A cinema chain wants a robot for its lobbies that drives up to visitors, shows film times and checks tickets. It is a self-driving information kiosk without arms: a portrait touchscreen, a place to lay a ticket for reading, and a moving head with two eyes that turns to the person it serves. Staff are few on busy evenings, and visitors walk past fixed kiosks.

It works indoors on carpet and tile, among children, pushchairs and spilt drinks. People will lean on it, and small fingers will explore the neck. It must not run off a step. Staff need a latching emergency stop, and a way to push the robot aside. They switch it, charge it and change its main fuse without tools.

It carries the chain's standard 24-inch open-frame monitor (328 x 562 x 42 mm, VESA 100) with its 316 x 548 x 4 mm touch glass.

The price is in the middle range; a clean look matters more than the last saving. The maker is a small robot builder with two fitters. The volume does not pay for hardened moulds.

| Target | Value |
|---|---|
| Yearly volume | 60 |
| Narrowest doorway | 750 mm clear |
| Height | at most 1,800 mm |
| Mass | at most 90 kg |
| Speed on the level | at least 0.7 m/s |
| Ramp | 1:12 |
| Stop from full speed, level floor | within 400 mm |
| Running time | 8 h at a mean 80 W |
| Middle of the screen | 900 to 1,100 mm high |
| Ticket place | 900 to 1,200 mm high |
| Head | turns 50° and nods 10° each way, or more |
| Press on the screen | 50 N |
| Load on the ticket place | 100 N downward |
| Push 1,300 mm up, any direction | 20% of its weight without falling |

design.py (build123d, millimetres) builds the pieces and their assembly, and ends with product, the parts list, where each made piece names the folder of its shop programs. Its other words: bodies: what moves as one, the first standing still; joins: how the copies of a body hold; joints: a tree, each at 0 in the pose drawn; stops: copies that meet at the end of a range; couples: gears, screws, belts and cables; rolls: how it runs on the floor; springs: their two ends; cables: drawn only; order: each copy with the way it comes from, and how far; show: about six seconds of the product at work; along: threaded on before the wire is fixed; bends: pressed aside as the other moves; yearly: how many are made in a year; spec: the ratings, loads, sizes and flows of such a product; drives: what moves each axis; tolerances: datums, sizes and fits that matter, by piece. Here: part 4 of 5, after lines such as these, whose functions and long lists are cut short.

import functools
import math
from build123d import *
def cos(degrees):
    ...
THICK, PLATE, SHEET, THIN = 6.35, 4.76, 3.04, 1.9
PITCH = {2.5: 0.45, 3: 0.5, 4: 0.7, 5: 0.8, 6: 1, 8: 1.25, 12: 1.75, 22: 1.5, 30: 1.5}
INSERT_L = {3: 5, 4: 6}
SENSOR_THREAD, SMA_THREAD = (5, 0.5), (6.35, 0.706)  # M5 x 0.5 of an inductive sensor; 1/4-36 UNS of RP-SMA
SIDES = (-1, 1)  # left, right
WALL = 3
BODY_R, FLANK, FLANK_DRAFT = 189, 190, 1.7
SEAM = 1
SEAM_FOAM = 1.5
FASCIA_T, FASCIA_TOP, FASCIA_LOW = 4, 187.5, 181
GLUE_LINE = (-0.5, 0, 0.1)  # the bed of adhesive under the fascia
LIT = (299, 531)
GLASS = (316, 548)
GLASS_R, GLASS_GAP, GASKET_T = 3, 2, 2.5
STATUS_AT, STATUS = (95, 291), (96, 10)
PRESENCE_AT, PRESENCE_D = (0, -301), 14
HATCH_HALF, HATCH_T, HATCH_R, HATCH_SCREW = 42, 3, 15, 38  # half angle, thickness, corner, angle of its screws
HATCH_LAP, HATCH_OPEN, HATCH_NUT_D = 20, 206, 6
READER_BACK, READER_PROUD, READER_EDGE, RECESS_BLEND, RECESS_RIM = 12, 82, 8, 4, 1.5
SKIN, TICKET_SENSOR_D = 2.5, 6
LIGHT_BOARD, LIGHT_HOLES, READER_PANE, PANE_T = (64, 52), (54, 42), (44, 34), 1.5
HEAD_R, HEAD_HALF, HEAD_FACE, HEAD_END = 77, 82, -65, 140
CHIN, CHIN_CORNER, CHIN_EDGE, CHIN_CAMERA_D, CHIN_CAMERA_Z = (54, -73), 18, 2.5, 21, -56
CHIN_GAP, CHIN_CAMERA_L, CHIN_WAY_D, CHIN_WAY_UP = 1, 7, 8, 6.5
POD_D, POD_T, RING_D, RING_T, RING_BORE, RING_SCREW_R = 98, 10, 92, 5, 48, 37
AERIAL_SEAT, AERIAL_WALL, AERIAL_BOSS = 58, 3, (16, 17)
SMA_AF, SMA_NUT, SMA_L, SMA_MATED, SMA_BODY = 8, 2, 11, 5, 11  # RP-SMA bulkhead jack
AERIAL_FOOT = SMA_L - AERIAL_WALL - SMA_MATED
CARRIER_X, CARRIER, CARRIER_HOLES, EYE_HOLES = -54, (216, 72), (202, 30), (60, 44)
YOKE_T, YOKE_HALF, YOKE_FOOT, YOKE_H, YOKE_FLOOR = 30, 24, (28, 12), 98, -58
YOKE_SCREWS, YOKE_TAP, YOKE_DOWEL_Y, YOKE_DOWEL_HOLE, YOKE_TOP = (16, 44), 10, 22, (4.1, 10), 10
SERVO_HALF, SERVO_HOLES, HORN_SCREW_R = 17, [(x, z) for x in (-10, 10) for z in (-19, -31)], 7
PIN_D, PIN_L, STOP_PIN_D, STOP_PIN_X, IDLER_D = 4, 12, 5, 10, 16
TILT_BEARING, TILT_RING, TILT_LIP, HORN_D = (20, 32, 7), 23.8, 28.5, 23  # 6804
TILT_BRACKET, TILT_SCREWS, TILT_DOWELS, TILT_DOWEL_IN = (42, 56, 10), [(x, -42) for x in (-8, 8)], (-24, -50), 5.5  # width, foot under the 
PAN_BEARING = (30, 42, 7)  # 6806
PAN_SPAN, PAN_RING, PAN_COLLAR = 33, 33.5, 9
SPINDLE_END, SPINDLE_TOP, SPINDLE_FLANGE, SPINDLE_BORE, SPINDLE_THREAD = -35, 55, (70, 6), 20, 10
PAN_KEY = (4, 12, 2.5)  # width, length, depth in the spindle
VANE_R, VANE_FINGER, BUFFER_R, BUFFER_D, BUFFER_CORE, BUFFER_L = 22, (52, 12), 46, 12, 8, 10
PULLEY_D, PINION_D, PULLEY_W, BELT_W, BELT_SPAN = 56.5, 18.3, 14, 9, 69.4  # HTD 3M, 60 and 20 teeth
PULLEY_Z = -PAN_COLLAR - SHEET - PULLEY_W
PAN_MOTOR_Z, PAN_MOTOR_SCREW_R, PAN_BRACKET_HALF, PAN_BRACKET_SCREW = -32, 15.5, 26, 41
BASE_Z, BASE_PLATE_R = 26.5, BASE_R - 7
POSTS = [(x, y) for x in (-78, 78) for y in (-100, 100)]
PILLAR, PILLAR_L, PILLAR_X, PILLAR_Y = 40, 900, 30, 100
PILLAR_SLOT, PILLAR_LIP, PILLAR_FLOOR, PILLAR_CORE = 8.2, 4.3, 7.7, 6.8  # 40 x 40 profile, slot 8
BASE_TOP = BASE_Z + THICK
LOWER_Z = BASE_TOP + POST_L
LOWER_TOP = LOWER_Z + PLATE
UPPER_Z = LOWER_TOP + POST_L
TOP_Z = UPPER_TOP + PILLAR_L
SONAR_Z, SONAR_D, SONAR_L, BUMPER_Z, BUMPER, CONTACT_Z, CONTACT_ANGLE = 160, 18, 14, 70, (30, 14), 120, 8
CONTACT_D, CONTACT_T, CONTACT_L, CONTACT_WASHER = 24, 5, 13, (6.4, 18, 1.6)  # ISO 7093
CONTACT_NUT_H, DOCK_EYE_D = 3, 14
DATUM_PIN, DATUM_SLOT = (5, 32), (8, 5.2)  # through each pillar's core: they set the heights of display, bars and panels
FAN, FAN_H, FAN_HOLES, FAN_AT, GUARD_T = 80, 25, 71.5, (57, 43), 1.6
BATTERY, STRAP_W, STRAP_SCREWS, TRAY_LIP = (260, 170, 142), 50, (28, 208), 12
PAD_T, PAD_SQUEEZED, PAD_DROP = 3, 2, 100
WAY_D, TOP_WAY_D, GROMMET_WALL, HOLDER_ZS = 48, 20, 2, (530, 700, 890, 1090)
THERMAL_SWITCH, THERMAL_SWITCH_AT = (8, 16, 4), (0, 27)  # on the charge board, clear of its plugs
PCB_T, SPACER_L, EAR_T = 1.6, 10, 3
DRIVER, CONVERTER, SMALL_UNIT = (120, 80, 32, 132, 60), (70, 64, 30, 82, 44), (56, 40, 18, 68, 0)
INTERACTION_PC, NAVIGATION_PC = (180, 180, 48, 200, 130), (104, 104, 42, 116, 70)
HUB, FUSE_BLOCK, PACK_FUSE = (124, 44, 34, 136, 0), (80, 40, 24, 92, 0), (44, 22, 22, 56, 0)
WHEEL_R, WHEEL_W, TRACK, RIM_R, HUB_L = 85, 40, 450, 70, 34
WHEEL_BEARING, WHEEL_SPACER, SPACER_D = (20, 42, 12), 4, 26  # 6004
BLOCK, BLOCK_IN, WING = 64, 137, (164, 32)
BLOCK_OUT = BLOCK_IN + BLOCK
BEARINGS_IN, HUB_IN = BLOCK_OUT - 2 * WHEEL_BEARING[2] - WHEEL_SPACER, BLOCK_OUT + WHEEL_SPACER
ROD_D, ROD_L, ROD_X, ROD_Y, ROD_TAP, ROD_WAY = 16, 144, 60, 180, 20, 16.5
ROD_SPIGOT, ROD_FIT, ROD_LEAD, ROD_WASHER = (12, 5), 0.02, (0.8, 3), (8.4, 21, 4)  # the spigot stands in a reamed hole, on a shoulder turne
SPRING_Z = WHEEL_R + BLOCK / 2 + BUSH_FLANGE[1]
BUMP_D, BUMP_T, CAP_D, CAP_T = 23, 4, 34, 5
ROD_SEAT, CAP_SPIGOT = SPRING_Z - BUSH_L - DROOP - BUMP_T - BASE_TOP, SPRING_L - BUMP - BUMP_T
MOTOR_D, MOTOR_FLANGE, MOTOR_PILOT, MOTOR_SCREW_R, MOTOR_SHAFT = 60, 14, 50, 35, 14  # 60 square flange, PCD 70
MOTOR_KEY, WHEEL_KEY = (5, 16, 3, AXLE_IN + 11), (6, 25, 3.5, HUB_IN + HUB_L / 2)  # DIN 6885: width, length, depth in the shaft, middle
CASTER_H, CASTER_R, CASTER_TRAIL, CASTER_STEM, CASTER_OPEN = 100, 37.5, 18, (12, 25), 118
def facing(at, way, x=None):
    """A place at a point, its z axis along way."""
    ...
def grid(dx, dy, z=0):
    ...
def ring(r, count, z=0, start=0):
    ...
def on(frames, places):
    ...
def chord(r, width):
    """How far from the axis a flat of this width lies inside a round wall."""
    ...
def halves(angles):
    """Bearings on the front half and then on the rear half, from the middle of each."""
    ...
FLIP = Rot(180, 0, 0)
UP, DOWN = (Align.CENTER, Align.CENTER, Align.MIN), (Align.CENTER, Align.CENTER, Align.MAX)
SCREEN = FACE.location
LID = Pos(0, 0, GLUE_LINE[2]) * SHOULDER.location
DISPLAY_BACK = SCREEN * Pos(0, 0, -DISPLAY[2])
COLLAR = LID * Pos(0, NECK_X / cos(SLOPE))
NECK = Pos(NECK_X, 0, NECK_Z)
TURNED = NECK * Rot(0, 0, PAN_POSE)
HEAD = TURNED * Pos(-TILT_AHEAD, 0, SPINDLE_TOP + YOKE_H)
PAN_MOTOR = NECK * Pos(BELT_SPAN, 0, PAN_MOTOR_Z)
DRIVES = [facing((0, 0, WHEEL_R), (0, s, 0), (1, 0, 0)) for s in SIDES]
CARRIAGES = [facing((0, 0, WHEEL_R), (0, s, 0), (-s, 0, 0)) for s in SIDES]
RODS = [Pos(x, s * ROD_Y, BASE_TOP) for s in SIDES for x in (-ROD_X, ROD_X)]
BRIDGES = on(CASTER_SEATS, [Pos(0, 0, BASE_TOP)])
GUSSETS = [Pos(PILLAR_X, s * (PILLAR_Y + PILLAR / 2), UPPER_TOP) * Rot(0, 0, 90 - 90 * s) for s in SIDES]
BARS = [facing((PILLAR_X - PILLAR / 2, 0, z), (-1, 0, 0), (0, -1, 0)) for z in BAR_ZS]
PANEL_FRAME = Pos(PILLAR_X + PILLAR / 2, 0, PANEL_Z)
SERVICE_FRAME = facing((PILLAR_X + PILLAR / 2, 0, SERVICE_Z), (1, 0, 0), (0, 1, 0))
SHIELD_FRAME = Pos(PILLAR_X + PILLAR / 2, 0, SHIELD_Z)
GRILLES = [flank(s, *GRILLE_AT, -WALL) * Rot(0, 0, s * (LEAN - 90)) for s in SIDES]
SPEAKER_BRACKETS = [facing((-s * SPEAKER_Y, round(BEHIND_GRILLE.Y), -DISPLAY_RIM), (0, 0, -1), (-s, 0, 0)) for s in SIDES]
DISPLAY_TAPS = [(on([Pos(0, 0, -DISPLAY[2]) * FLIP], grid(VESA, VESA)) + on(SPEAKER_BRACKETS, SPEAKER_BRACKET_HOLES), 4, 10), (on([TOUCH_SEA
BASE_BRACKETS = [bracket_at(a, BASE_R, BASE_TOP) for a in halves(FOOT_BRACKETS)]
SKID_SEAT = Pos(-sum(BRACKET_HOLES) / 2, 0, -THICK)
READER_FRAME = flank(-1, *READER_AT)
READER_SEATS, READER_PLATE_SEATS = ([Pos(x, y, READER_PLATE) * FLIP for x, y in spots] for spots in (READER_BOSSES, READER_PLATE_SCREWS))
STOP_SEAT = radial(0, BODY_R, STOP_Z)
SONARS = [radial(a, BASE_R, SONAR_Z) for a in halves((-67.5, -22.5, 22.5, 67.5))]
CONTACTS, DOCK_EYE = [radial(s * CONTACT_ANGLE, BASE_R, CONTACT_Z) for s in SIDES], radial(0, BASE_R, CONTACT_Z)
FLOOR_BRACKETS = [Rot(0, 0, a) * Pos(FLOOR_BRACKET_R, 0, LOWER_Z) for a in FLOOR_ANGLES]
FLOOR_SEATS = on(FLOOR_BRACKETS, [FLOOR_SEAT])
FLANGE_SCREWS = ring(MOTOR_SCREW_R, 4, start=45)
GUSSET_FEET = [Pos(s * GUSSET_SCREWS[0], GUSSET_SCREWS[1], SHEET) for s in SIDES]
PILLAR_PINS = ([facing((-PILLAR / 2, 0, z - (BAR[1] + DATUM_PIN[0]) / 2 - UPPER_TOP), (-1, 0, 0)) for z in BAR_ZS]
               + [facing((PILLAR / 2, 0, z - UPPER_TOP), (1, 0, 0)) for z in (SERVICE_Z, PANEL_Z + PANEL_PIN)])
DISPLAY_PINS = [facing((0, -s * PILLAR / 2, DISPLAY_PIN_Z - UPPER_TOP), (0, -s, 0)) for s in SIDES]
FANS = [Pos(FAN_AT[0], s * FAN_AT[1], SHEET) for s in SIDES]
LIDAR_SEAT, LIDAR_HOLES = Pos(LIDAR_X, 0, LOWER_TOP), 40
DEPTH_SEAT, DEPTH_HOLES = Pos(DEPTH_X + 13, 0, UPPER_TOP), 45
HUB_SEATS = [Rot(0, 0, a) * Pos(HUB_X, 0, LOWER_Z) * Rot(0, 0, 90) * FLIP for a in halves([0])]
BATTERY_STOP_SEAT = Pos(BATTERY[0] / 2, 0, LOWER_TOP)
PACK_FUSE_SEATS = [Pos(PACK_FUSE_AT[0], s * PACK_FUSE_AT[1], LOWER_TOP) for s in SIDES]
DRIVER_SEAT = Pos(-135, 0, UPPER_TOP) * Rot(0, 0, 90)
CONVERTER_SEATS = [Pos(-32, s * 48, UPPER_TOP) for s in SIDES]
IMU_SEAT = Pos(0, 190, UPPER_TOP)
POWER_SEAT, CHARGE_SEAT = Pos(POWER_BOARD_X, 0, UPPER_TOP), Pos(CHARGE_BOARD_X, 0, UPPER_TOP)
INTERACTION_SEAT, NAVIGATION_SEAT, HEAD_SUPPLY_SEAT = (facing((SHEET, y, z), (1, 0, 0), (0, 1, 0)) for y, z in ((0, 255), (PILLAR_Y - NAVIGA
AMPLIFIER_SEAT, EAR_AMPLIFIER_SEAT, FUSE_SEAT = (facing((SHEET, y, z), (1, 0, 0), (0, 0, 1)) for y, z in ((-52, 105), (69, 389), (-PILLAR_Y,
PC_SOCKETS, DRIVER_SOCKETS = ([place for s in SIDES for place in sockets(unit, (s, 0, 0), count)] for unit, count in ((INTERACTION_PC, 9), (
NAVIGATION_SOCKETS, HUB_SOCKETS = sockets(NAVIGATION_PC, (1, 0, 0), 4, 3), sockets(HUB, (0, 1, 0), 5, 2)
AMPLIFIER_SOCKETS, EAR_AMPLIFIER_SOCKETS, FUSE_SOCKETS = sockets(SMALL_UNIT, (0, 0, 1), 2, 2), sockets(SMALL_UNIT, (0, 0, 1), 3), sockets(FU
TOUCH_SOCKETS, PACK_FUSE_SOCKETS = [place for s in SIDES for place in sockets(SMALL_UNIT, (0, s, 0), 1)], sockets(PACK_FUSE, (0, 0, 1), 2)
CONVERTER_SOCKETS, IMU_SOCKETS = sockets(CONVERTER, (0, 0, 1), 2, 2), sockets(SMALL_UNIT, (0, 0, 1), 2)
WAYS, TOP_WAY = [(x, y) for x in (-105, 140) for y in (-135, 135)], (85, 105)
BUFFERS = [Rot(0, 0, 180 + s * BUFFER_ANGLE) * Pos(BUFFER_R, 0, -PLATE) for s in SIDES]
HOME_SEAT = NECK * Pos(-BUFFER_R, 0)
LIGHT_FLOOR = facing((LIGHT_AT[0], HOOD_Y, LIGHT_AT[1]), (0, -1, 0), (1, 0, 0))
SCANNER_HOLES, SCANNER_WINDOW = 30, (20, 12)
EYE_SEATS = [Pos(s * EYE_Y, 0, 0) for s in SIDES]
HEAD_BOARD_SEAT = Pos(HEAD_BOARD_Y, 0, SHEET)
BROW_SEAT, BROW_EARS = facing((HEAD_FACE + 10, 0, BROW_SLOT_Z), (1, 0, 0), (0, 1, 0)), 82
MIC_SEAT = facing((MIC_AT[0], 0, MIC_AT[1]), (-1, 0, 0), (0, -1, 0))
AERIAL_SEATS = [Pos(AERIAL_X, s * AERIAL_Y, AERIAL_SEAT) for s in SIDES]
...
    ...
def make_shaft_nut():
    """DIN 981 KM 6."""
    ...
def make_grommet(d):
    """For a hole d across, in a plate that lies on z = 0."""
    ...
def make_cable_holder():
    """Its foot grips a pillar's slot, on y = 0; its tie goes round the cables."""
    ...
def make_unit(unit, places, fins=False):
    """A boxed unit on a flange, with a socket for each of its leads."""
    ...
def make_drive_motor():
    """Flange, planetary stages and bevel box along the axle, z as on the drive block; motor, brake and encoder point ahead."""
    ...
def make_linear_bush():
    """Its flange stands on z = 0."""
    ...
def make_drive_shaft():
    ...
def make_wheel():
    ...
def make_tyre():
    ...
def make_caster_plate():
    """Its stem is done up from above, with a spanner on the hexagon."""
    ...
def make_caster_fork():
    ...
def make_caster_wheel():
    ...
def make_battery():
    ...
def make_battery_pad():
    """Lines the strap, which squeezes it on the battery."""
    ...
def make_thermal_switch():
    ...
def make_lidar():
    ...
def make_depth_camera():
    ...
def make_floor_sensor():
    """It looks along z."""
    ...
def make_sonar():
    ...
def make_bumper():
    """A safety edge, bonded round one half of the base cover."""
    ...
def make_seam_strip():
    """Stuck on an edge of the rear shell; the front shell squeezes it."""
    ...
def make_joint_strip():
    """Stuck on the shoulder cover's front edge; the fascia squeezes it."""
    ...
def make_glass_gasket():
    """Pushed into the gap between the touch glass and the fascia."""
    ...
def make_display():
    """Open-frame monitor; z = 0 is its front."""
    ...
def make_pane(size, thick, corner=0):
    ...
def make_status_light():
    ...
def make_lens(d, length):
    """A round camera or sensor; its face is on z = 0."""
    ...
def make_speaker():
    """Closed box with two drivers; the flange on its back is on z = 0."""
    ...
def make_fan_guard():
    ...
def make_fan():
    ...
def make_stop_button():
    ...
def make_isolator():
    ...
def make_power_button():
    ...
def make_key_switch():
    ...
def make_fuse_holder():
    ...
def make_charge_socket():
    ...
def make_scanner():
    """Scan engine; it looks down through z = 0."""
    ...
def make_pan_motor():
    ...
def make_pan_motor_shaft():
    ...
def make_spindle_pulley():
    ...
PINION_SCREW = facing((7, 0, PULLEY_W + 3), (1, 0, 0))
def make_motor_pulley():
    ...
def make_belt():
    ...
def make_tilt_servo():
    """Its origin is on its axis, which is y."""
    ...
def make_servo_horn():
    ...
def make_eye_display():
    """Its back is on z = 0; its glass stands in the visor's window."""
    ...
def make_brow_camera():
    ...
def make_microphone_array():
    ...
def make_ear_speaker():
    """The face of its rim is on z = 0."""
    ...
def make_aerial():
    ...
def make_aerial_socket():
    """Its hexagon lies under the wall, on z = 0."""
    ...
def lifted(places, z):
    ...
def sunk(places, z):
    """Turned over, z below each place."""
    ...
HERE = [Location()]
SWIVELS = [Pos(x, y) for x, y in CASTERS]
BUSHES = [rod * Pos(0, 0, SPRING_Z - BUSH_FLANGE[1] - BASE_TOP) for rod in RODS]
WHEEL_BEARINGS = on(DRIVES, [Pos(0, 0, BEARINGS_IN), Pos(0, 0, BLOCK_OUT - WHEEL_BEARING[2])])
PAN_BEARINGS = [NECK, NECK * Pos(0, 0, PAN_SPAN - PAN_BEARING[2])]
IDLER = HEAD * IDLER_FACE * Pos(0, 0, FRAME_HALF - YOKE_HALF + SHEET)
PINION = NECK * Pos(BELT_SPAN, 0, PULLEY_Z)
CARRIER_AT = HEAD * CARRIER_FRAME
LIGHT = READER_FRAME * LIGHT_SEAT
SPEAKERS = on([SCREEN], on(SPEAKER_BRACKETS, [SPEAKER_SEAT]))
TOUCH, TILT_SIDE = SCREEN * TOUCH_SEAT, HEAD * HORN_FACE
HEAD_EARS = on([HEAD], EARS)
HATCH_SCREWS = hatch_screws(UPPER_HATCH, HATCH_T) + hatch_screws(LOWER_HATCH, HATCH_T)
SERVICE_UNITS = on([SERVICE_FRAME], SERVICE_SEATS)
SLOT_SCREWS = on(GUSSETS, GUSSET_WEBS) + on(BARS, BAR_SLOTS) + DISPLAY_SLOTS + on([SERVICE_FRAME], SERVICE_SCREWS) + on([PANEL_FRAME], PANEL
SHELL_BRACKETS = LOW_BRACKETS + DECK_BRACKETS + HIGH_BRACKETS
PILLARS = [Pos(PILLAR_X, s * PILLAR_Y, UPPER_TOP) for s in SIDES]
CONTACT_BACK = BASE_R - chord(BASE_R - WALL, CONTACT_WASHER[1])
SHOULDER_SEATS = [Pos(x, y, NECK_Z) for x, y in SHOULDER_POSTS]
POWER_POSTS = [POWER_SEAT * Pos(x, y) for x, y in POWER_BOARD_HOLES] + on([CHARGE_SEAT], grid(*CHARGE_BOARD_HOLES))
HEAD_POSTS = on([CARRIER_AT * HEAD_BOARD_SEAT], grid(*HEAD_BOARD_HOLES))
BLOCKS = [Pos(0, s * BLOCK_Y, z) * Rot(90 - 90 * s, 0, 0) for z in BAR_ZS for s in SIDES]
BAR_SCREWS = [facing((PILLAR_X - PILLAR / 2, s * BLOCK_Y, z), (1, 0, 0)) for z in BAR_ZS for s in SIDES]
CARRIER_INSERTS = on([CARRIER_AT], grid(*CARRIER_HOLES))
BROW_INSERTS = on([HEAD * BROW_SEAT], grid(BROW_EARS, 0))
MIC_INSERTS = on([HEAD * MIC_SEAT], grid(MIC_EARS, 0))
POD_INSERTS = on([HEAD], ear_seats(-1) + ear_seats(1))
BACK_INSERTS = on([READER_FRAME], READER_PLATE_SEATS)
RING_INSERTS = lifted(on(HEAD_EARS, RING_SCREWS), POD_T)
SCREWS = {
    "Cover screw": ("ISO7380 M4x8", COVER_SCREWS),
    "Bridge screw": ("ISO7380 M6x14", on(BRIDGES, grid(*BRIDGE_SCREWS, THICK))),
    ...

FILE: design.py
AT = {name: places for name, (_, places) in SCREWS.items()} | {
    "Post": [Pos(x, y, z) for z in (BASE_TOP, LOWER_TOP) for x, y in POSTS],
    "Post stud": [Pos(x, y, LOWER_TOP + 15) for x, y in POSTS],
    "Pillar": PILLARS,
    "Datum pin": lifted([pillar * place for pillar, inner in zip(PILLARS, DISPLAY_PINS) for place in PILLAR_PINS + [inner]], -PILLAR / 2 - PILLAR_FLOOR),
    "Slot nut": lifted(SLOT_SCREWS, -SHEET),
    "Shell bracket": SHELL_BRACKETS + BASE_BRACKETS,
    "Skid": on(BASE_BRACKETS, [SKID_SEAT]),
    "Rod washer": sunk(RODS, THICK),
    "Rod tie": grid(0, 2 * ROD_Y, BASE_TOP + ROD_L + CAP_T),
    "Axle spacer": on(DRIVES, [Pos(0, 0, BEARINGS_IN + WHEEL_BEARING[2]), Pos(0, 0, BLOCK_OUT)]),
    "Motor key": on(DRIVES, [Pos(MOTOR_SHAFT / 2 - MOTOR_KEY[2], 0, MOTOR_KEY[3])]),
    "Wheel key": on(DRIVES, [Pos(WHEEL_BEARING[0] / 2 - WHEEL_KEY[2], 0, WHEEL_KEY[3])]),
    "Wheel washer": lifted(DRIVES, HUB_IN + HUB_L),
    "Bump stop": on(RODS, [Pos(0, 0, ROD_SEAT), Pos(0, 0, ROD_L - CAP_SPIGOT - BUMP_T)]),
    "Caster wheel": on(SWIVELS, [facing((CASTER_TRAIL, 0, CASTER_R), (0, 1, 0))]),
    "Sonar": SONARS,
    "Charging contact": CONTACTS,
    "Contact washer": sunk(CONTACTS, CONTACT_BACK),
    "Contact nut": [nut for k in range(2) for nut in sunk(CONTACTS, CONTACT_BACK + CONTACT_WASHER[2] + CONTACT_NUT_H * k)],
    "Gusset nut": sunk(on(GUSSETS, GUSSET_FEET), SHEET + PLATE),
    "Grommet": [Pos(x, y, z) for z in (LOWER_Z, UPPER_Z) for x, y in WAYS],
    "Cable holder": [Pos(PILLAR_X, s * (PILLAR_Y + PILLAR / 2), z) * Rot(90 - 90 * s, 0, 0) for z in HOLDER_ZS for s in SIDES],
    "Board spacer": POWER_POSTS + HEAD_POSTS,
    "Light spacer": on([LIGHT], grid(*LIGHT_HOLES, PCB_T)),
    "Panel nut": sunk(SERVICE_UNITS, SHEET) + sunk([STOP_SEAT], BODY_R - chord(BODY_R - WALL, 27 / cos(30))),
    "Hatch nut": sunk(HATCH_SCREWS, HATCH_T + WALL + 0.07),
    "Large insert": lifted(BAR_SCREWS, -SHEET) + on([READER_FRAME], READER_SEATS) + sunk(SHOULDER_SEATS, 0),
    "Small insert": CARRIER_INSERTS + BROW_INSERTS + MIC_INSERTS + POD_INSERTS + RING_INSERTS + BACK_INSERTS,
    "Pan buffer": sunk(on([NECK], BUFFERS), 0),
    "Buffer post": sunk(on([NECK], BUFFERS), 0),
    "Yoke dowel": on([HEAD], grid(0, 2 * YOKE_DOWEL_Y, -YOKE_H - 4.5)),
    "Tilt dowel": lifted(on([TILT_SIDE], TILT_PINS), -TILT_DOWEL_IN),
    "Stop pin": lifted(on([HEAD], STOP_PINS), -6),
    "Ear pod": HEAD_EARS,
    "Ear ring": lifted(HEAD_EARS, POD_T),
    "Ear speaker": lifted(HEAD_EARS, POD_T),
    "Aerial": lifted(on([HEAD], AERIAL_SEATS), AERIAL_FOOT),
    "Aerial socket": lifted(on([HEAD], AERIAL_SEATS), -AERIAL_WALL),
    "Aerial nut": on([HEAD], AERIAL_SEATS),
}


def copies(piece, places):
    return [place * piece for place in places]


def screws(name):
    return copies(make_screw(SCREWS[name][0]), AT[name])


if __name__ == "__main__":
    assembly = Compound(children=[
        Pos(0, 0, BASE_Z) * make_base_plate(),  # Base plate-1
        *copies(make_skid(), AT["Skid"]),  # Skid
        Pos(0, 0, LOWER_Z) * make_lower_deck(),  # Lower deck-1
        Pos(0, 0, UPPER_Z) * make_upper_deck(),  # Upper deck-1
        Pos(0, 0, TOP_Z) * make_top_plate(),  # Top plate-1
        *copies(make_post(), AT["Post"]),  # Post
        *copies(make_rod(8, 35), AT["Post stud"]),  # Post stud
        *copies(make_pillar(), AT["Pillar"]),  # Pillar
        *copies(make_rod(*DATUM_PIN, UP), AT["Datum pin"]),  # Datum pin
        *copies(make_slot_nut(), AT["Slot nut"]),  # Slot nut
        *copies(make_gusset(), GUSSETS),  # Gusset
        *copies(make_nut(6, 10, 7), AT["Gusset nut"]),  # Gusset nut
        *copies(make_grommet(WAY_D), AT["Grommet"]),  # Grommet
        Pos(*TOP_WAY, TOP_Z) * make_grommet(TOP_WAY_D),  # Small grommet-1
        *copies(make_cable_holder(), AT["Cable holder"]),  # Cable holder
        *copies(make_shell_bracket(), AT["Shell bracket"]),  # Shell bracket
        *copies(make_shell_bar(), BARS),  # Shell bar
        DISPLAY_BACK * make_left_display_bracket(),  # Left display bracket-1
        DISPLAY_BACK * make_right_display_bracket(),  # Right display bracket-1
        PANEL_FRAME * make_board_panel(),  # Board panel-1
        SERVICE_FRAME * make_service_panel(),  # Service panel-1
        SHIELD_FRAME * make_drip_shield(),  # Drip shield-1
        Pos(0, 0, LOWER_TOP) * make_battery_tray(),  # Battery tray-1
        Pos(0, 0, LOWER_TOP + THIN) * make_battery_strap(),  # Battery strap-1
        BATTERY_STOP_SEAT * make_battery_stop(),  # Battery stop-1
        Pos(0, 0, LOWER_TOP + THIN) * make_battery(),  # Battery-1
        Pos(0, 0, LOWER_TOP + THIN + BATTERY[2] + PAD_T) * make_battery_pad(),  # Battery pad-1
        PACK_FUSE_SEATS[0] * make_unit(PACK_FUSE, PACK_FUSE_SOCKETS),  # Load fuse-1
        PACK_FUSE_SEATS[1] * make_unit(PACK_FUSE, PACK_FUSE_SOCKETS),  # Charge fuse-1

        *copies(make_caster_bridge(), BRIDGES),  # Caster bridge
        *copies(make_caster_plate(), SWIVELS),  # Caster plate
        *copies(make_nut(12, 18, 14.4), lifted(SWIVELS, CASTER_H + THICK)),  # Caster nut
        *copies(make_caster_fork(), SWIVELS),  # Caster fork
        *copies(make_caster_wheel(), AT["Caster wheel"]),  # Caster wheel
        *copies(make_drive_block(), CARRIAGES),  # Drive block
        *copies(make_linear_bush(), BUSHES),  # Linear bush
        *copies(make_guide_rod(), RODS),  # Guide rod
        *copies(tube(*ROD_WASHER), AT["Rod washer"]),  # Rod washer
        *copies(make_rod_tie(), AT["Rod tie"]),  # Rod tie
        *copies(make_stop_collar(), RODS),  # Stop collar

        *copies(make_spring_cap(), lifted(RODS, ROD_L)),  # Spring cap
        *copies(make_spring(), lifted(RODS, SPRING_Z - BASE_TOP)),  # Suspension spring
        *copies(tube(0.97 * ROD_D, BUMP_D, BUMP_T), AT["Bump stop"]),  # Bump stop
        *copies(make_drive_motor(), DRIVES),  # Drive motor
        *copies(make_drive_shaft(), DRIVES),  # Drive shaft
        *copies(make_key(*MOTOR_KEY[:2]), AT["Motor key"]),  # Motor key
        *copies(make_axle(), DRIVES),  # Axle
        *copies(tube(WHEEL_BEARING[0], 27, WHEEL_BEARING[2]), WHEEL_BEARINGS),  # Wheel bearing inner ring
        *copies(tube(27.06, *WHEEL_BEARING[1:]), WHEEL_BEARINGS),  # Wheel bearing outer ring
        *copies(make_axle_spacer(), AT["Axle spacer"]),  # Axle spacer
        *copies(make_bearing_retainer(), lifted(DRIVES, BLOCK_OUT)),  # Bearing retainer
        *copies(make_key(*WHEEL_KEY[:2]), AT["Wheel key"]),  # Wheel key
        *copies(make_wheel(), DRIVES),  # Wheel
        *copies(make_tyre(), DRIVES),  # Tyre
        *copies(tube(8.4, 30, 3), AT["Wheel washer"]),  # Wheel washer

        *copies(make_floor_bracket(), FLOOR_BRACKETS),  # Floor bracket
        *copies(make_floor_sensor(), FLOOR_SEATS),  # Floor sensor
        LIDAR_SEAT * make_lidar(),  # Lidar-1
        DEPTH_SEAT * make_depth_camera(),  # Depth camera-1
        *copies(make_sonar(), SONARS),  # Sonar
        DOCK_EYE * make_lens(DOCK_EYE_D - 0.1, 16),  # Dock receiver-1
        *copies(make_unit(HUB, HUB_SOCKETS), HUB_SEATS),  # Sensor hub
        IMU_SEAT * make_unit(SMALL_UNIT, IMU_SOCKETS),  # Inertial sensor-1
        DRIVER_SEAT * make_unit(DRIVER, DRIVER_SOCKETS, fins=True),  # Motor driver-1
        CONVERTER_SEATS[0] * make_unit(CONVERTER, CONVERTER_SOCKETS),  # Converter 12 V-1
        CONVERTER_SEATS[1] * make_unit(CONVERTER, CONVERTER_SOCKETS),  # Converter 5 V-1
        POWER_SEAT * Pos(0, 0, SPACER_L) * make_power_board(),  # Power board-1
        CHARGE_SEAT * Pos(0, 0, SPACER_L) * make_charge_board(),  # Charge board-1
        CHARGE_SEAT * Pos(*THERMAL_SWITCH_AT, SPACER_L + PCB_T) * make_thermal_switch(),  # Thermal switch-1
        *copies(make_board_spacer(), AT["Board spacer"]),  # Board spacer
        PANEL_FRAME * INTERACTION_SEAT * make_unit(INTERACTION_PC, PC_SOCKETS, fins=True),  # Interaction computer-1
        PANEL_FRAME * NAVIGATION_SEAT * make_unit(NAVIGATION_PC, NAVIGATION_SOCKETS, fins=True),  # Navigation computer-1
        PANEL_FRAME * AMPLIFIER_SEAT * make_unit(SMALL_UNIT, AMPLIFIER_SOCKETS),  # Amplifier-1
        PANEL_FRAME * EAR_AMPLIFIER_SEAT * make_unit(SMALL_UNIT, EAR_AMPLIFIER_SOCKETS),  # Ear amplifier-1
        PANEL_FRAME * FUSE_SEAT * make_unit(FUSE_BLOCK, FUSE_SOCKETS),  # Fuse block-1
        PANEL_FRAME * HEAD_SUPPLY_SEAT * make_unit(CONVERTER, CONVERTER_SOCKETS),  # Head converter-1
        *copies(make_fan(), on([PANEL_FRAME], FANS)),  # Fan
        *copies(make_fan_guard(), lifted(on([PANEL_FRAME], FANS), FAN_H)),  # Fan guard
        SERVICE_UNITS[0] * make_fuse_holder(),  # Main fuse-1
        SERVICE_UNITS[1] * make_isolator(),  # Isolator switch-1
        SERVICE_UNITS[2] * make_charge_socket(),  # Charge socket-1
        SERVICE_UNITS[3] * make_key_switch(),  # Brake release switch-1
        SERVICE_UNITS[4] * make_power_button(),  # Power button-1
        STOP_SEAT * make_stop_button(),  # Emergency stop button-1
        *copies(make_nut(22, 27, 5), AT["Panel nut"]),  # Panel nut
        *copies(make_charging_contact(), CONTACTS),  # Charging contact
        *copies(tube(*CONTACT_WASHER), AT["Contact washer"]),  # Contact washer
        *copies(make_nut(6, 10, CONTACT_NUT_H), AT["Contact nut"]),  # Contact nut

        Location() * make_front_cover(),  # Front cover-1
        Location() * make_rear_cover(),  # Rear cover-1
        *copies(make_bumper(), [Pos(0, 0, BUMPER_Z) * Rot(0, 0, a) for a in halves([0])]),  # Bumper
        Location() * make_front_shell(),  # Front shell-1
        Location() * make_rear_shell(),  # Rear shell-1
        *copies(make_seam_strip(), [Pos((SEAM - SEAM_FOAM) / 2, 0) * Rot(0, 0, a) for a in halves([0])]),  # Seam strip
        Location() * make_lidar_window(),  # Lidar window-1
        Pos(*GLUE_LINE) * make_fascia(),  # Fascia-1
        LID * make_shoulder_cover(),  # Shoulder cover-1
        LID * make_joint_strip(),  # Joint strip-1
        COLLAR * Pos(0, 0, FASCIA_T) * make_neck_lip(),  # Neck lip-1
        COLLAR * FLIP * make_neck_wiper(),  # Neck wiper-1
        *copies(make_shoulder_post(), SHOULDER_SEATS),  # Shoulder post
        Location() * make_upper_hatch(),  # Upper hatch-1
        Location() * make_lower_hatch(),  # Lower hatch-1
        *copies(make_flanged(4, HATCH_NUT_D + 0.09, 4, 10, 1.5), AT["Hatch nut"]),  # Hatch nut
        Location() * make_camera_bezel(),  # Camera bezel-1
        *copies(make_shell_block(), BLOCKS),  # Shell block
        *copies(make_speaker_grille(), GRILLES),  # Speaker grille
        *copies(make_speaker_bracket(), on([SCREEN], SPEAKER_BRACKETS)),  # Speaker bracket
        *copies(make_speaker(), SPEAKERS),  # Speaker
        SCREEN * make_display(),  # Display-1
        SCREEN * Pos(0, 0, -4) * make_pane(LIT, 3.5),  # Display panel-1
        SCREEN * make_pane(GLASS, FASCIA_T, GLASS_R),  # Touch glass-1
        TOUCH * make_unit(SMALL_UNIT, TOUCH_SOCKETS),  # Touch controller-1
        SCREEN * make_glass_gasket(),  # Glass gasket-1
        SCREEN * Pos(*STATUS_AT) * make_status_light(),  # Status light-1
        SCREEN * Pos(*PRESENCE_AT, FASCIA_T) * make_lens(PRESENCE_D - 0.1, 16),  # Presence sensor-1
        READER_FRAME * make_reader_housing(),  # Reader housing-1
        READER_FRAME * make_reader_back(),  # Reader back-1
        READER_FRAME * LIGHT_FLOOR * Pos(0, 0, -PANE_T) * make_reader_window(),  # Reader window-1
        LIGHT * make_light_board(),  # Light board-1
        *copies(make_nut(3, 5.5, SPACER_L), AT["Light spacer"]),  # Light spacer
        LIGHT * FLIP * make_scanner(),  # Code scanner-1
        READER_FRAME * Pos(0, 0, READER_BACK) * make_lens(TICKET_SENSOR_D, 9),  # Ticket sensor-1

        NECK * make_neck_housing(),  # Neck housing-1
        *copies(tube(PAN_BEARING[0], PAN_RING, PAN_BEARING[2]), PAN_BEARINGS),  # Pan bearing inner ring
        *copies(tube(PAN_RING + 0.06, *PAN_BEARING[1:]), PAN_BEARINGS),  # Pan bearing outer ring
        TURNED * make_spindle(),  # Spindle-1
        TURNED * Pos(0, 0, PAN_BEARING[2]) * make_bearing_spacer(),  # Bearing spacer-1
        TURNED * Pos(0, 0, -PAN_COLLAR) * make_spindle_collar(),  # Spindle collar-1
        TURNED * Pos(0, 0, -PAN_COLLAR - SHEET) * make_stop_vane(),  # Stop vane-1
        TURNED * Pos(0, 0, PULLEY_Z) * make_spindle_pulley(),  # Spindle pulley-1
        TURNED * Pos(PAN_BEARING[0] / 2 - PAN_KEY[2], 0, PULLEY_Z + PULLEY_W / 2) * make_key(*PAN_KEY[:2]),  # Pulley key-1
        TURNED * Pos(0, 0, PULLEY_Z) * FLIP * make_shaft_nut(),  # Spindle nut-1
        *copies(tube(4.3, BUFFER_CORE, BUFFER_L), AT["Buffer post"]),  # Buffer post
        *copies(tube(0.97 * BUFFER_CORE, BUFFER_D, BUFFER_L - 1), AT["Pan buffer"]),  # Pan buffer
        HOME_SEAT * Pos(0, 0, 1 - PAN_COLLAR) * make_rod(SENSOR_THREAD[0], 26, UP),  # Home sensor-1
        HOME_SEAT * make_nut(SENSOR_THREAD[0], 8, 2.5),  # Sensor nut-1
        PAN_MOTOR * make_pan_motor_bracket(),  # Pan motor bracket-1
        PAN_MOTOR * make_pan_motor(),  # Pan motor-1
        PAN_MOTOR * make_pan_motor_shaft(),  # Pan motor shaft-1
        PINION * make_motor_pulley(),  # Motor pulley-1
        PINION * PINION_SCREW * Pos(0, 0, -0.5) * make_rod(3, 4),  # Pulley set screw-1
        NECK * Pos(0, 0, PULLEY_Z + (PULLEY_W - BELT_W) / 2) * make_belt(),  # Pan belt-1
        TURNED * make_neck_sleeve(),  # Neck sleeve-1
        TURNED * make_neck_boot(),  # Neck boot-1
        HEAD * make_yoke(),  # Yoke-1
        *copies(make_rod(PIN_D, PIN_L, UP), AT["Yoke dowel"]),  # Yoke dowel
        *copies(make_rod(STOP_PIN_D, PIN_L, UP), AT["Stop pin"]),  # Stop pin
        HEAD * make_tilt_servo(),  # Tilt servo-1
        TILT_SIDE * make_servo_horn(),  # Servo horn-1
        TILT_SIDE * make_tilt_bracket(),  # Tilt bracket-1
        *copies(make_rod(PIN_D, PIN_L, UP), AT["Tilt dowel"]),  # Tilt dowel
        TILT_SIDE * tube(TILT_BEARING[0], TILT_RING, TILT_BEARING[2]),  # Tilt bearing inner ring-1
        TILT_SIDE * tube(TILT_RING + 0.06, *TILT_BEARING[1:]),  # Tilt bearing outer ring-1
        TILT_SIDE * make_trunnion(),  # Trunnion-1
        HEAD * IDLER_FACE * make_idler_screw(),  # Idler screw-1
        IDLER * Pos(0, 0, 1.1 - 5) * tube(8, 10.6, 5),  # Idler bearing inner ring-1
        IDLER * make_flanged(10.66, IDLER_D, 5, 18, 1.1),  # Idler bearing outer ring-1

        HEAD * make_head_frame(),  # Head frame-1
        CARRIER_AT * make_eye_carrier(),  # Eye carrier-1
        *copies(make_eye_display(), on([CARRIER_AT], EYE_SEATS)),  # Eye display
        CARRIER_AT * HEAD_BOARD_SEAT * Pos(0, 0, SPACER_L) * make_head_board(),  # Head board-1
        HEAD * make_head_front(),  # Head front-1
        HEAD * make_head_rear(),  # Head rear-1
        CARRIER_AT * Pos(0, 0, HEAD_FACE - CARRIER_X) * make_visor(),  # Visor-1
        HEAD * BROW_SEAT * make_brow_camera(),  # Brow camera-1
        HEAD * CHIN_SEAT * make_lens(CHIN_CAMERA_D, CHIN_CAMERA_L),  # Chin camera-1
        HEAD * MIC_SEAT * make_microphone_array(),  # Microphone array-1
        *copies(make_ear_pod(), AT["Ear pod"]),  # Ear pod
        *copies(make_ear_speaker(), AT["Ear speaker"]),  # Ear speaker
        *copies(make_ear_ring(), AT["Ear ring"]),  # Ear ring
        *copies(make_aerial(), AT["Aerial"]),  # Aerial
        *copies(make_aerial_socket(), AT["Aerial socket"]),  # Aerial socket
        *copies(make_nut(SMA_THREAD[0], SMA_AF, SMA_NUT), AT["Aerial nut"]),  # Aerial nut

        *copies(make_insert(4), AT["Large insert"]),  # Large insert
        *copies(make_insert(3), AT["Small insert"]),  # Small insert
        *screws("Cover screw"),  # Cover screw
        *screws("Bridge screw"),  # Bridge screw
        *screws("Bush screw"),  # Bush screw
        *screws("Rod screw"),  # Rod screw
        *screws("Motor screw"),  # Motor screw
        *screws("Wheel screw"),  # Wheel screw
        *screws("Post screw"),  # Post screw
        *screws("Pillar screw"),  # Pillar screw
        *screws("Floor sensor screw"),  # Floor sensor screw
        *screws("Floor bracket screw"),  # Floor bracket screw
        *screws("Lidar screw"),  # Lidar screw
        *screws("Camera screw"),  # Camera screw
        *screws("Strap screw"),  # Strap screw
        *screws("Stop screw"),  # Stop screw
        *screws("Bracket screw"),  # Bracket screw
        *screws("Skid screw"),  # Skid screw
        *screws("Gusset screw"),  # Gusset screw
        *screws("Slot screw"),  # Slot screw
        *screws("Unit screw"),  # Unit screw
        *screws("Panel screw"),  # Panel screw
        *screws("Board screw"),  # Board screw
        *screws("Fan screw"),  # Fan screw
        *screws("Display screw"),  # Display screw
        *screws("Block screw"),  # Block screw
        *screws("Shell screw"),  # Shell screw
        *screws("Hatch screw"),  # Hatch screw
        *screws("Speaker screw"),  # Speaker screw
        *screws("Speaker bracket screw"),  # Speaker bracket screw
        *screws("Controller screw"),  # Controller screw
        *screws("Reader screw"),  # Reader screw
        *screws("Back screw"),  # Back screw
        *screws("Light screw"),  # Light screw
        *screws("Scanner screw"),  # Scanner screw
        *screws("Housing screw"),  # Housing screw
        *screws("Pan motor screw"),  # Pan motor screw
        *screws("Tension screw"),  # Tension screw
        *screws("Buffer screw"),  # Buffer screw
        *screws("Shoulder screw"),  # Shoulder screw
        *screws("Yoke screw"),  # Yoke screw
        *screws("Sleeve screw"),  # Sleeve screw
        *screws("Servo screw"),  # Servo screw
        *screws("Tilt bracket screw"),  # Tilt bracket screw
        *screws("Horn screw"),  # Horn screw
        *screws("Frame screw"),  # Frame screw
        *screws("Eye screw"),  # Eye screw
        *screws("Carrier screw"),  # Carrier screw
        *screws("Sensor screw"),  # Sensor screw
        *screws("Pod screw"),  # Pod screw
        *screws("Ring screw"),  # Ring screw
    ])


# ================================================================ product
def made(name, material, finish, **more):
    return {name: {"folder": name.lower().replace(" ", "_"), "material": material, "finish": finish, **more}}


def bought(name, what, finish=None, grams=None, **more):
    return {name: {"bought": what, **({"finish": finish} if finish else {}), **({"grams": grams} if grams else {}), **more}}


def threads(places, d, depth, male=False, pitch=None):
    return [{"male": male, "d": d, "pitch": pitch or PITCH[d], "from": point(p), "to": point(p * Pos(0, 0, -depth))} for p in places]


def point(place, *at):
    return [round(v, 3) for v in (place * Pos(*at or (0, 0, 0))).position]


def way(place, *along):
    return [round(v, 6) for v in (place * Pos(*along or (0, 0, 1))).position - place.position]


def named(name, *numbers):
    return [f"{name}-{n}" for n in numbers or range(1, len(AT[name]) + 1)]


def span(first, last):
    return range(first, last + 1)


def put(copy, along=None, travel=60, **more):
    return {"put": [copy] if isinstance(copy, str) else copy, **({"from": along, "travel": travel} if along else {}), **more}


def driven(name, *numbers, travel=40):
    """Steps for copies that go in along their own axes."""
    steps = {}
    for copy in named(name, *numbers):
        steps.setdefault(tuple(way(AT[name][int(copy.rpartition("-")[2]) - 1])), []).append(copy)
    return [put(some, list(along), travel) for along, some in steps.items()]


def group(name, steps, along, travel, **more):
    return [{"group": name, "steps": steps}, put("@" + name, along, travel, **more)]


ABOVE, BELOW, AHEAD, BEHIND = [0, 0, 1], [0, 0, -1], [-1, 0, 0], [1, 0, 0]
FACEWARD, BACKWARD, EARWARD = way(HEAD, -1, 0, 0), way(HEAD, 1, 0, 0), [way(e) for e in HEAD_EARS]
WHITE, STEEL, ALUMINIUM, BLACK = "#f2f1ee paint", "zinc steel", "aluminium", "black plastic"
WHITE_ABS = "#f2f1ee plastic"
PLATE_AL, SHEET_STEEL, BAR_AL = "aluminium 5052-H32", "mild steel S235", "aluminium 6061-T6"
GEARMOTOR = "brushless servo gearmotor 24 V 100 W 3000 rpm, 30:1 right-angle planetary gearbox, 7.5 N m at 100 rpm, with holding brake, Hall sensors and 1024-line encoder"
PAN_SERVO = "DC servo gearmotor 37 mm, 12 V 6 W, 131:1 gearbox, 0.8 N m at 40 rpm, with driver and 12-bit multi-turn absolute encoder"
TILT_SERVO = "bus servo 12 V, 212:1 metal gears, 3 N m stall, 12-bit absolute encoder"
CASTER, DRIVE_WHEEL, MONITOR = "swivel castor 75 mm, offset 18, threaded stem M12 x 25, 75 kg", "drive wheel 170 x 40, polyurethane tread, keyed 20 bore", "open-frame LCD monitor 24 inch, 12 V 22 W"
PAN_BALL, IDLER_BALL = "ball bearing 6806-2RS 30 x 42 x 7", "flanged ball bearing F688-2RS 8 x 16 x 5"
PANEL_THREAD = threads(HERE, 22, 14, True)
LOCKED = [f"{name} screw" for name in ("Wheel", "Bush", "Rod", "Bridge", "Motor", "Pan motor", "Tension", "Buffer", "Frame", "Horn", "Skid", "Tilt bracket")]

PIECES = {}
for entry in [
    *[made(name, "ABS", WHITE_ABS) for name in ("Front shell", "Rear shell", "Front cover", "Rear cover", "Upper hatch", "Reader back")],
    *[made(name, "acrylic", "#0c0c0e plastic") for name in ("Fascia", "Shoulder cover", "Neck lip", "Visor", "Lidar window")], made("Reader window", "acrylic", "clear"),
    made("Neck boot", "rubber EPDM", "#f2f1ee rubber"), made("Neck wiper", "rubber EPDM", "black rubber"),
    *[made(name, "PA12", WHITE) for name in ("Lower hatch", "Speaker grille", "Reader housing", "Head front", "Head rear", "Ear pod", "Neck sleeve")],
    made("Camera bezel", "PA12", "black paint"), *[made(name, "PA12", "white plastic") for name in ("Shell block", "Shoulder post")], made("Ear ring", BAR_AL, "polished aluminium"),
    *[made(name, SHEET_STEEL, STEEL) for name in ("Base plate", "Caster bridge", "Floor bracket", "Gusset", "Shell bracket", "Battery tray", "Battery strap", "Battery stop", "Pan motor bracket", "Stop vane", "Bearing retainer", "Skid", "Rod tie")],
    *[made(name, PLATE_AL, ALUMINIUM) for name in ("Lower deck", "Upper deck", "Top plate", "Shell bar", "Left display bracket", "Right display bracket", "Board panel", "Service panel", "Eye carrier", "Head frame", "Speaker bracket", "Drip shield")],
    *[made(name, BAR_AL, ALUMINIUM) for name in ("Post", "Drive block", "Spring cap", "Stop collar", "Neck housing", "Yoke", "Bearing spacer", "Spindle collar", "Tilt bracket", "Trunnion")],
    made("Spindle", "aluminium 7075-T6", ALUMINIUM, threads=threads([Pos(0, 0, SPINDLE_END + SPINDLE_THREAD)], 30, SPINDLE_THREAD, True)),
    made("Pillar", "aluminium 6063-T6", ALUMINIUM),
    *[made(name, "steel C45", "blackened steel") for name in ("Axle", "Axle spacer")], made("Guide rod", "hardened shaft steel", "steel"),
    made("Suspension spring", "spring steel", "blackened steel"), made("Charging contact", "brass C360", "nickel"),
    *[made(name, "FR4", "green") for name in ("Power board", "Charge board", "Head board", "Light board")],

    bought("Battery", "LiFePO4 battery pack 25.6 V 30 Ah with protection board (BMS), thermistor and coulomb-counting gauge on CAN", "#2b4d8c plastic", 7600),
    bought("Load fuse", "sealed fuse holder with fuse 40 A 32 V", BLACK, 40), bought("Charge fuse", "sealed fuse holder with fuse 15 A 32 V", BLACK, 40),
    bought("Battery pad", "self-adhesive foam strip 50 x 3 with a slip film", "black rubber", 6, material="foam"), bought("Fan guard", "wire finger guard for an 80 mm fan", "chrome", 14),
    bought("Drive motor", GEARMOTOR, "black paint", 2600, threads=threads(on([Pos(0, 0, BLOCK_IN)], FLANGE_SCREWS), 5, MOTOR_FLANGE)), bought("Drive shaft", GEARMOTOR, "steel", 50),
    bought("Wheel", DRIVE_WHEEL, ALUMINIUM, 690, material=BAR_AL), bought("Tyre", DRIVE_WHEEL, "dark grey rubber", 340, material="TPU"),
    bought("Caster plate", CASTER, STEEL, 120, threads=threads([Pos(0, 0, CASTER_H + CASTER_STEM[1])], *CASTER_STEM, True)), bought("Caster nut", "ISO7040 M12"),
    bought("Caster fork", CASTER, STEEL, 150), bought("Caster wheel", CASTER, "dark grey rubber", 120, material="TPU"),
    bought("Wheel bearing inner ring", "BEARING 6004"), bought("Wheel bearing outer ring", "BEARING 6004"),
    bought("Pan bearing inner ring", PAN_BALL, "steel", 8), bought("Pan bearing outer ring", PAN_BALL, "steel", 17),
    bought("Tilt bearing inner ring", "BEARING 6804"), bought("Tilt bearing outer ring", "BEARING 6804"),
    bought("Idler bearing inner ring", IDLER_BALL, "steel", 1.5), bought("Idler bearing outer ring", IDLER_BALL, "steel", 3),
    bought("Linear bush", "linear ball bearing LMK16LUU, 16 x 28 x 70, with square flange", "steel", 190),
    bought("Bump stop", "rubber buffer ring 16 x 23 x 4", "black rubber", 1, material="rubber NR"),
    bought("Motor key", "parallel key DIN 6885 A 5 x 5 x 16", "steel", 3), bought("Wheel key", "parallel key DIN 6885 A 6 x 6 x 25", "steel", 7),
    bought("Pulley key", "parallel key DIN 6885 A 4 x 4 x 12", "steel", 1.5), bought("Wheel washer", "shaft end washer 8.4 x 30 x 3", STEEL, 15),
    bought("Rod washer", "thick washer DIN 7349, 8.4 x 21 x 4", STEEL, 9), bought("Post stud", "ROD M8x35"), bought("Slot nut", "T-slot nut M6, slot 8, with spring ball", STEEL, 11, threads=threads([Pos(0, 0, 3 - PILLAR_LIP)], 6, 8)),
    bought("Datum pin", "ISO2338 {}x{}".format(*DATUM_PIN)),
    bought("Floor sensor", "time-of-flight floor-drop sensor, 2 m, 5 V 0.1 W", BLACK, 8), bought("Dock receiver", "infrared receiver 14 mm for the dock's beacon, 5 V 0.05 W", BLACK, 5),
    bought("Lidar", "2D lidar, 10 m, 12 V 3.6 W", BLACK, 130, threads=threads(on([FLIP], grid(LIDAR_HOLES, LIDAR_HOLES)), 3, 8)),
    bought("Depth camera", "stereo depth camera 90 x 25 x 25, USB 5 V 2 W", BLACK, 75, threads=threads(on([FLIP], grid(0, DEPTH_HOLES)), 3, 4)),
    bought("Sonar", "ultrasonic sensor 18 mm in a push-in rubber sleeve, 5 V 0.1 W", BLACK, 10, material="rubber EPDM"),
    bought("Sensor hub", "ultrasonic and floor sensor hub, 8 channels, 5 V 1 W", BLACK, 110), bought("Inertial sensor", "inertial sensor (IMU), 5 V 0.3 W", BLACK, 50),
    bought("Motor driver", "dual brushless servo driver 24 V, 2 x 8 A, 2 x 15 A peak, with brake outputs, brake release input and two limit inputs", "black paint", 420),
    bought("Converter 12 V", "DC-DC converter 24 V to 12 V 12 A", ALUMINIUM, 280), bought("Converter 5 V", "DC-DC converter 24 V to 5 V 3 A", ALUMINIUM, 240),
    bought("Head converter", "DC-DC converter 24 V to 12 V 5 A", ALUMINIUM, 240),
    bought("Thermal switch", "bimetal thermal switch for a circuit board, 1 NC, opens at 90 deg C, 15 A 32 V DC", BLACK, 2),
    bought("Interaction computer", "boxed industrial computer 12 V 20 W with Wi-Fi, RS-485, isolated 12 V digital I/O and remote power switch", "dark grey paint", 1300), bought("Navigation computer", "boxed embedded computer 12 V 10 W", "dark grey paint", 520),
    bought("Amplifier", "audio amplifier module 12 V, 2 x 10 W into 4 ohm", BLACK, 60), bought("Fuse block", "fuse block 12 V, 7 ways, 15 A in all", BLACK, 80), bought("Fan", "fan 80 x 25, 12 V 1 W", BLACK, 75),
    bought("Ear amplifier", "USB audio amplifier 5 V, 2 x 1 W into 8 ohm", BLACK, 30), bought("Touch controller", "capacitive touch controller, USB 5 V 0.5 W", BLACK, 30),
    bought("Main fuse", "panel fuse holder 22 mm with fuse 30 A 32 V", BLACK, 35, threads=PANEL_THREAD),
    bought("Isolator switch", "rotary isolator switch 22 mm, 2 poles, 32 A 48 V", "red plastic", 60, threads=PANEL_THREAD),
    bought("Charge socket", "keyed charge socket 22 mm, 3 poles, 10 A", BLACK, 25, threads=PANEL_THREAD),
    bought("Brake release switch", "key switch 22 mm, 1 NO and 1 NC, 24 V 3 A", BLACK, 60, threads=PANEL_THREAD), bought("Power button", "push button 22 mm, 1 NO, 24 V 1 A", "steel", 30, threads=PANEL_THREAD),
    bought("Emergency stop button", "latching emergency stop button 22 mm, 2 NC, 24 V 3 A", "red plastic", 55, threads=PANEL_THREAD),
    bought("Panel nut", "panel nut M22 x 1.5", BLACK, 3, threads=threads([Pos(0, 0, 5)], 22, 5)), bought("Contact nut", "ISO4035 M6"), bought("Sensor nut", "ISO4035 M{}x{}".format(*SENSOR_THREAD)),
    bought("Contact washer", "large washer ISO 7093 M6", STEEL, 3), bought("Gusset nut", "ISO7040 M6"),
    bought("Grommet", "rubber grommet for a 48 mm hole", "black rubber", 4, material="rubber EPDM"), bought("Small grommet", "rubber grommet for a 20 mm hole", "black rubber", 1.5, material="rubber EPDM"),
    bought("Cable holder", "clip-in cable holder for slot 8, with its cable tie", BLACK, 3, material="PA6"),
    bought("Board spacer", "hexagon spacer M3 x 10, female and 3 mm male", "brass", 2, threads=threads([Pos(0, 0, SPACER_L)], 3, 7) + threads(HERE, 3, 3, True)),
    bought("Light spacer", "hexagon spacer M3 x 10, tapped through", "brass", 2, threads=threads([Pos(0, 0, SPACER_L)], 3, SPACER_L)),
    bought("Bumper", "pressure-sensitive safety edge 30 x 14, 960 long, 24 V NC", "dark grey rubber", 290, material="rubber EPDM"),
    bought("Seam strip", "self-adhesive closed-cell foam strip 3 x 1.5", "light grey rubber", 1, material="foam"), bought("Glass gasket", "push-in glazing gasket 2.5 x 4", "black rubber", 20, material="rubber EPDM"),
    bought("Joint strip", "self-adhesive closed-cell foam strip 4 x 1.5", "black rubber", 0.5, material="foam"),
    bought("Hatch nut", "knurled flanged heat-set insert M4 for plastic panels", "brass", 1.5, threads=threads([Pos(0, 0, 1.5)], 4, 4)),
    bought("Speaker", "boxed loudspeaker 150 x 60, 4 ohm 10 W", BLACK, 210),
    bought("Display", MONITOR, "#0c0c0e paint", 3900, threads=[thread for taps in DISPLAY_TAPS for thread in threads(*taps)]), bought("Display panel", MONITOR, "#7fbde0 plastic", 1100),
    bought("Touch glass", "toughened capacitive touch glass 316 x 548 x 4, with flat tail", "clear", 1700, material="glass"),
    bought("Status light", "LED light bar 96 x 10, green, 12 V 0.4 W", "#19d9a0 plastic", 6), bought("Presence sensor", "time-of-flight presence sensor 14 mm, 5 V 0.1 W", BLACK, 5),
    bought("Code scanner", "2D barcode imager engine, USB 5 V 1 W", BLACK, 20, threads=threads(on([FLIP], grid(SCANNER_HOLES, 0)), 3, 7)),
    bought("Ticket sensor", "reflective light sensor 6 mm, 12 V 0.05 W", "red plastic", 1),
    bought("Spindle pulley", "timing pulley HTD 3M, 60 teeth, bored 30 with a 4 keyway", ALUMINIUM, 70),
    bought("Motor pulley", "timing pulley HTD 3M, 20 teeth, 6 bore", ALUMINIUM, 12, threads=threads([PINION_SCREW], 3, 4)), bought("Pulley set screw", "ISO4026 M3x4 with thread lock"),
    bought("Pan belt", "toothed belt HTD 264-3M-9, 3 mm pitch", "black rubber", 6, material="rubber CR"),
    bought("Spindle nut", "prevailing-torque shaft nut M30 x 1.5, size KM 6", STEEL, 43, threads=threads([Pos(0, 0, 7)], 30, 7)),
    bought("Buffer post", "steel spacer 4.3 x 8 x 10", STEEL, 3), bought("Pan buffer", "rubber sleeve 8 x 12 x 9", "black rubber", 0.7, material="rubber NR"),
    bought("Home sensor", "inductive home sensor M5 x 0.5, 12 V 0.1 W", "steel", 4, threads=threads([Pos(0, 0, 26)], SENSOR_THREAD[0], 26, True, SENSOR_THREAD[1])),
    bought("Pan motor", PAN_SERVO, "steel", 210, threads=threads(ring(PAN_MOTOR_SCREW_R, 4, start=45), 3, 6)), bought("Pan motor shaft", PAN_SERVO, "steel", 8),
    bought("Tilt servo", TILT_SERVO, BLACK, 76, threads=threads(lifted(SERVO_SCREWS, SERVO_HALF - YOKE_HALF), 2.5, 7)),
    bought("Servo horn", TILT_SERVO, ALUMINIUM, 9, threads=threads(ring(HORN_SCREW_R, 4), 2.5, 6.5)),
    bought("Idler screw", "shoulder screw 8 x 8, short thread M6 x 6, with thread lock", "blackened steel", 10, threads=threads(HERE, 6, 6, True)),
    *[bought(name, f"ISO2338 {PIN_D}x{PIN_L}") for name in ("Yoke dowel", "Tilt dowel")], bought("Stop pin", f"ISO2338 {STOP_PIN_D}x{PIN_L}"),
    bought("Eye display", "3.5 inch TFT display module 480 x 320, 5 V 0.6 W", "#5b86d6 plastic", 55, threads=threads(grid(*EYE_HOLES), 3, 7)),
    bought("Brow camera", "stereo face camera module 66 x 16, USB 5 V 1.5 W", BLACK, 25), bought("Chin camera", "round camera module 21 mm, USB 5 V 0.5 W", BLACK, 6),
    bought("Microphone array", "four-microphone array, USB 5 V 0.5 W", BLACK, 15), bought("Ear speaker", "loudspeaker 52 mm, 8 ohm 2 W", BLACK, 35),
    bought("Aerial", "Wi-Fi rod antenna, RP-SMA", BLACK, 18, threads=threads([FLIP], SMA_THREAD[0], SMA_MATED, pitch=SMA_THREAD[1])),
    bought("Aerial socket", "RP-SMA bulkhead jack with pigtail", "brass", 5, threads=threads([Pos(0, 0, SMA_L)], SMA_THREAD[0], SMA_L, True, SMA_THREAD[1])),
    bought("Aerial nut", "bulkhead nut 1/4-36, 8 across flats, with thread lock", "brass", 0.5, threads=threads([Pos(0, 0, SMA_NUT)], SMA_THREAD[0], SMA_NUT, pitch=SMA_THREAD[1])),
    bought("Large insert", f"INSERT M4x{INSERT_L[4]}"), bought("Small insert", f"INSERT M3x{INSERT_L[3]}"),
    *[bought(name, size + " with thread lock" * (name in LOCKED)) for name, (size, _) in SCREWS.items()],
]:
    PIECES |= entry


def pair(name, n):
    return named(name, 2 * n - 1, 2 * n)


def four(name, n):
    return named(name, *span(4 * n - 3, 4 * n))


def one(n, *names):
    return [f"{name}-{n}" for name in names]


FIXED_BUSHES, FLOATING_BUSHES = (1, 4), (2, 3)

def drive_steps(n):
    """One wheel unit on its block. The bearings are pressed on the axle first, and slide into the block with it."""
    out, inward = [0, SIDES[n - 1], 0], [0, -SIDES[n - 1], 0]
    bearing = [put(one(k, "Wheel bearing inner ring", "Wheel bearing outer ring"), out, 80) for k in (2 * n - 1, 2 * n)]
    return [put(f"Drive block-{n}"), put(pair("Linear bush", n), ABOVE, 80), put(four("Bush screw", FIXED_BUSHES[n - 1]), ABOVE, 40),
            *group(f"axle {n}", [put(f"Axle-{n}"), bearing[0], put(f"Axle spacer-{2 * n - 1}", out, 70), bearing[1]], out, 80),
            *group(f"gearmotor {n}", [put(one(n, "Drive motor", "Drive shaft")), put(f"Motor key-{n}", BEHIND)], inward, 40),
            put(f"Bearing retainer-{n}", out), put(four("Motor screw", n), out, 100), put(f"Axle spacer-{2 * n}", out), put(f"Wheel key-{n}", BEHIND, 90)]


def wheel_steps(n):
    out = [0, SIDES[n - 1], 0]
    return [put(one(n, "Wheel", "Tyre"), out, 100), put(f"Wheel washer-{n}", out), put(f"Wheel screw-{n}", out)]


def caster_steps(n):
    return group(f"caster {n}", [put(f"Caster bridge-{n}"), put(one(n, "Caster plate", "Caster fork", "Caster wheel"), BELOW, 100), put(f"Caster nut-{n}", ABOVE)], ABOVE, 190)


def floor_sensor_steps(n):
    return group(f"floor sensor {n}", [put(f"Floor bracket-{n}"), put(f"Floor sensor-{n}", way(FLOOR_SEATS[n - 1])), *driven("Floor sensor screw", 2 * n - 1, 2 * n)], BELOW, 60)


def bracket_steps(first, last, along, travel):
    return [put(named("Shell bracket", *span(first, last)), along, travel), *driven("Bracket screw", *span(2 * first - 1, 2 * last), travel=travel)]


def pillar_steps():
    """Slot nuts, which their spring balls hold where they are set, and datum pins: from the bottom up."""
    copies = [(place.position.Z, name, n) for name in ("Slot nut", "Datum pin") for n, place in enumerate(AT[name], 1)]
    return [put(f"{name}-{n}", ABOVE, 920) if name == "Slot nut" else driven(name, n, travel=60)[0] for _, name, n in sorted(copies)]


def cover_steps(n):
    return [put(("Front cover-1", "Rear cover-1")[n - 1]), put(f"Bumper-{n}", (AHEAD, BEHIND)[n - 1], 330), *driven("Sonar", *span(4 * n - 3, 4 * n))]


NECK_STEPS = [
    put("Top plate-1"), put("Small grommet-1", ABOVE), *driven("Buffer post"), *driven("Pan buffer"), *driven("Buffer screw"), put("Home sensor-1", ABOVE), put("Sensor nut-1", ABOVE), *bracket_steps(13, 14, ABOVE, 60),
    *group("spindle", [
        put("Spindle-1"), put(named("Yoke dowel"), ABOVE),
        put("Yoke-1", ABOVE, 30), *driven("Yoke screw", travel=100), put("Neck housing-1", BELOW, 90),
        put(one(2, "Pan bearing inner ring", "Pan bearing outer ring"), BELOW, 90), put("Bearing spacer-1", BELOW, 80), put(one(1, "Pan bearing inner ring", "Pan bearing outer ring"), BELOW)], ABOVE, 70),
    *driven("Housing screw"), put("Spindle collar-1", BELOW), put("Stop vane-1", BELOW), put("Pulley key-1", BACKWARD, 130), put("Spindle pulley-1", BELOW), put("Spindle nut-1", BELOW),
    *group("pan drive", [put("Pan motor bracket-1"), put(one(1, "Pan motor", "Pan motor shaft"), BELOW), *driven("Pan motor screw"), put("Motor pulley-1", ABOVE), put("Pulley set screw-1", BEHIND)], BELOW, 60),
    put("Pan belt-1", in_place="wound"),  # a closed belt, slipped over both pulleys while the motor is slack
    *driven("Tension screw", travel=110)]
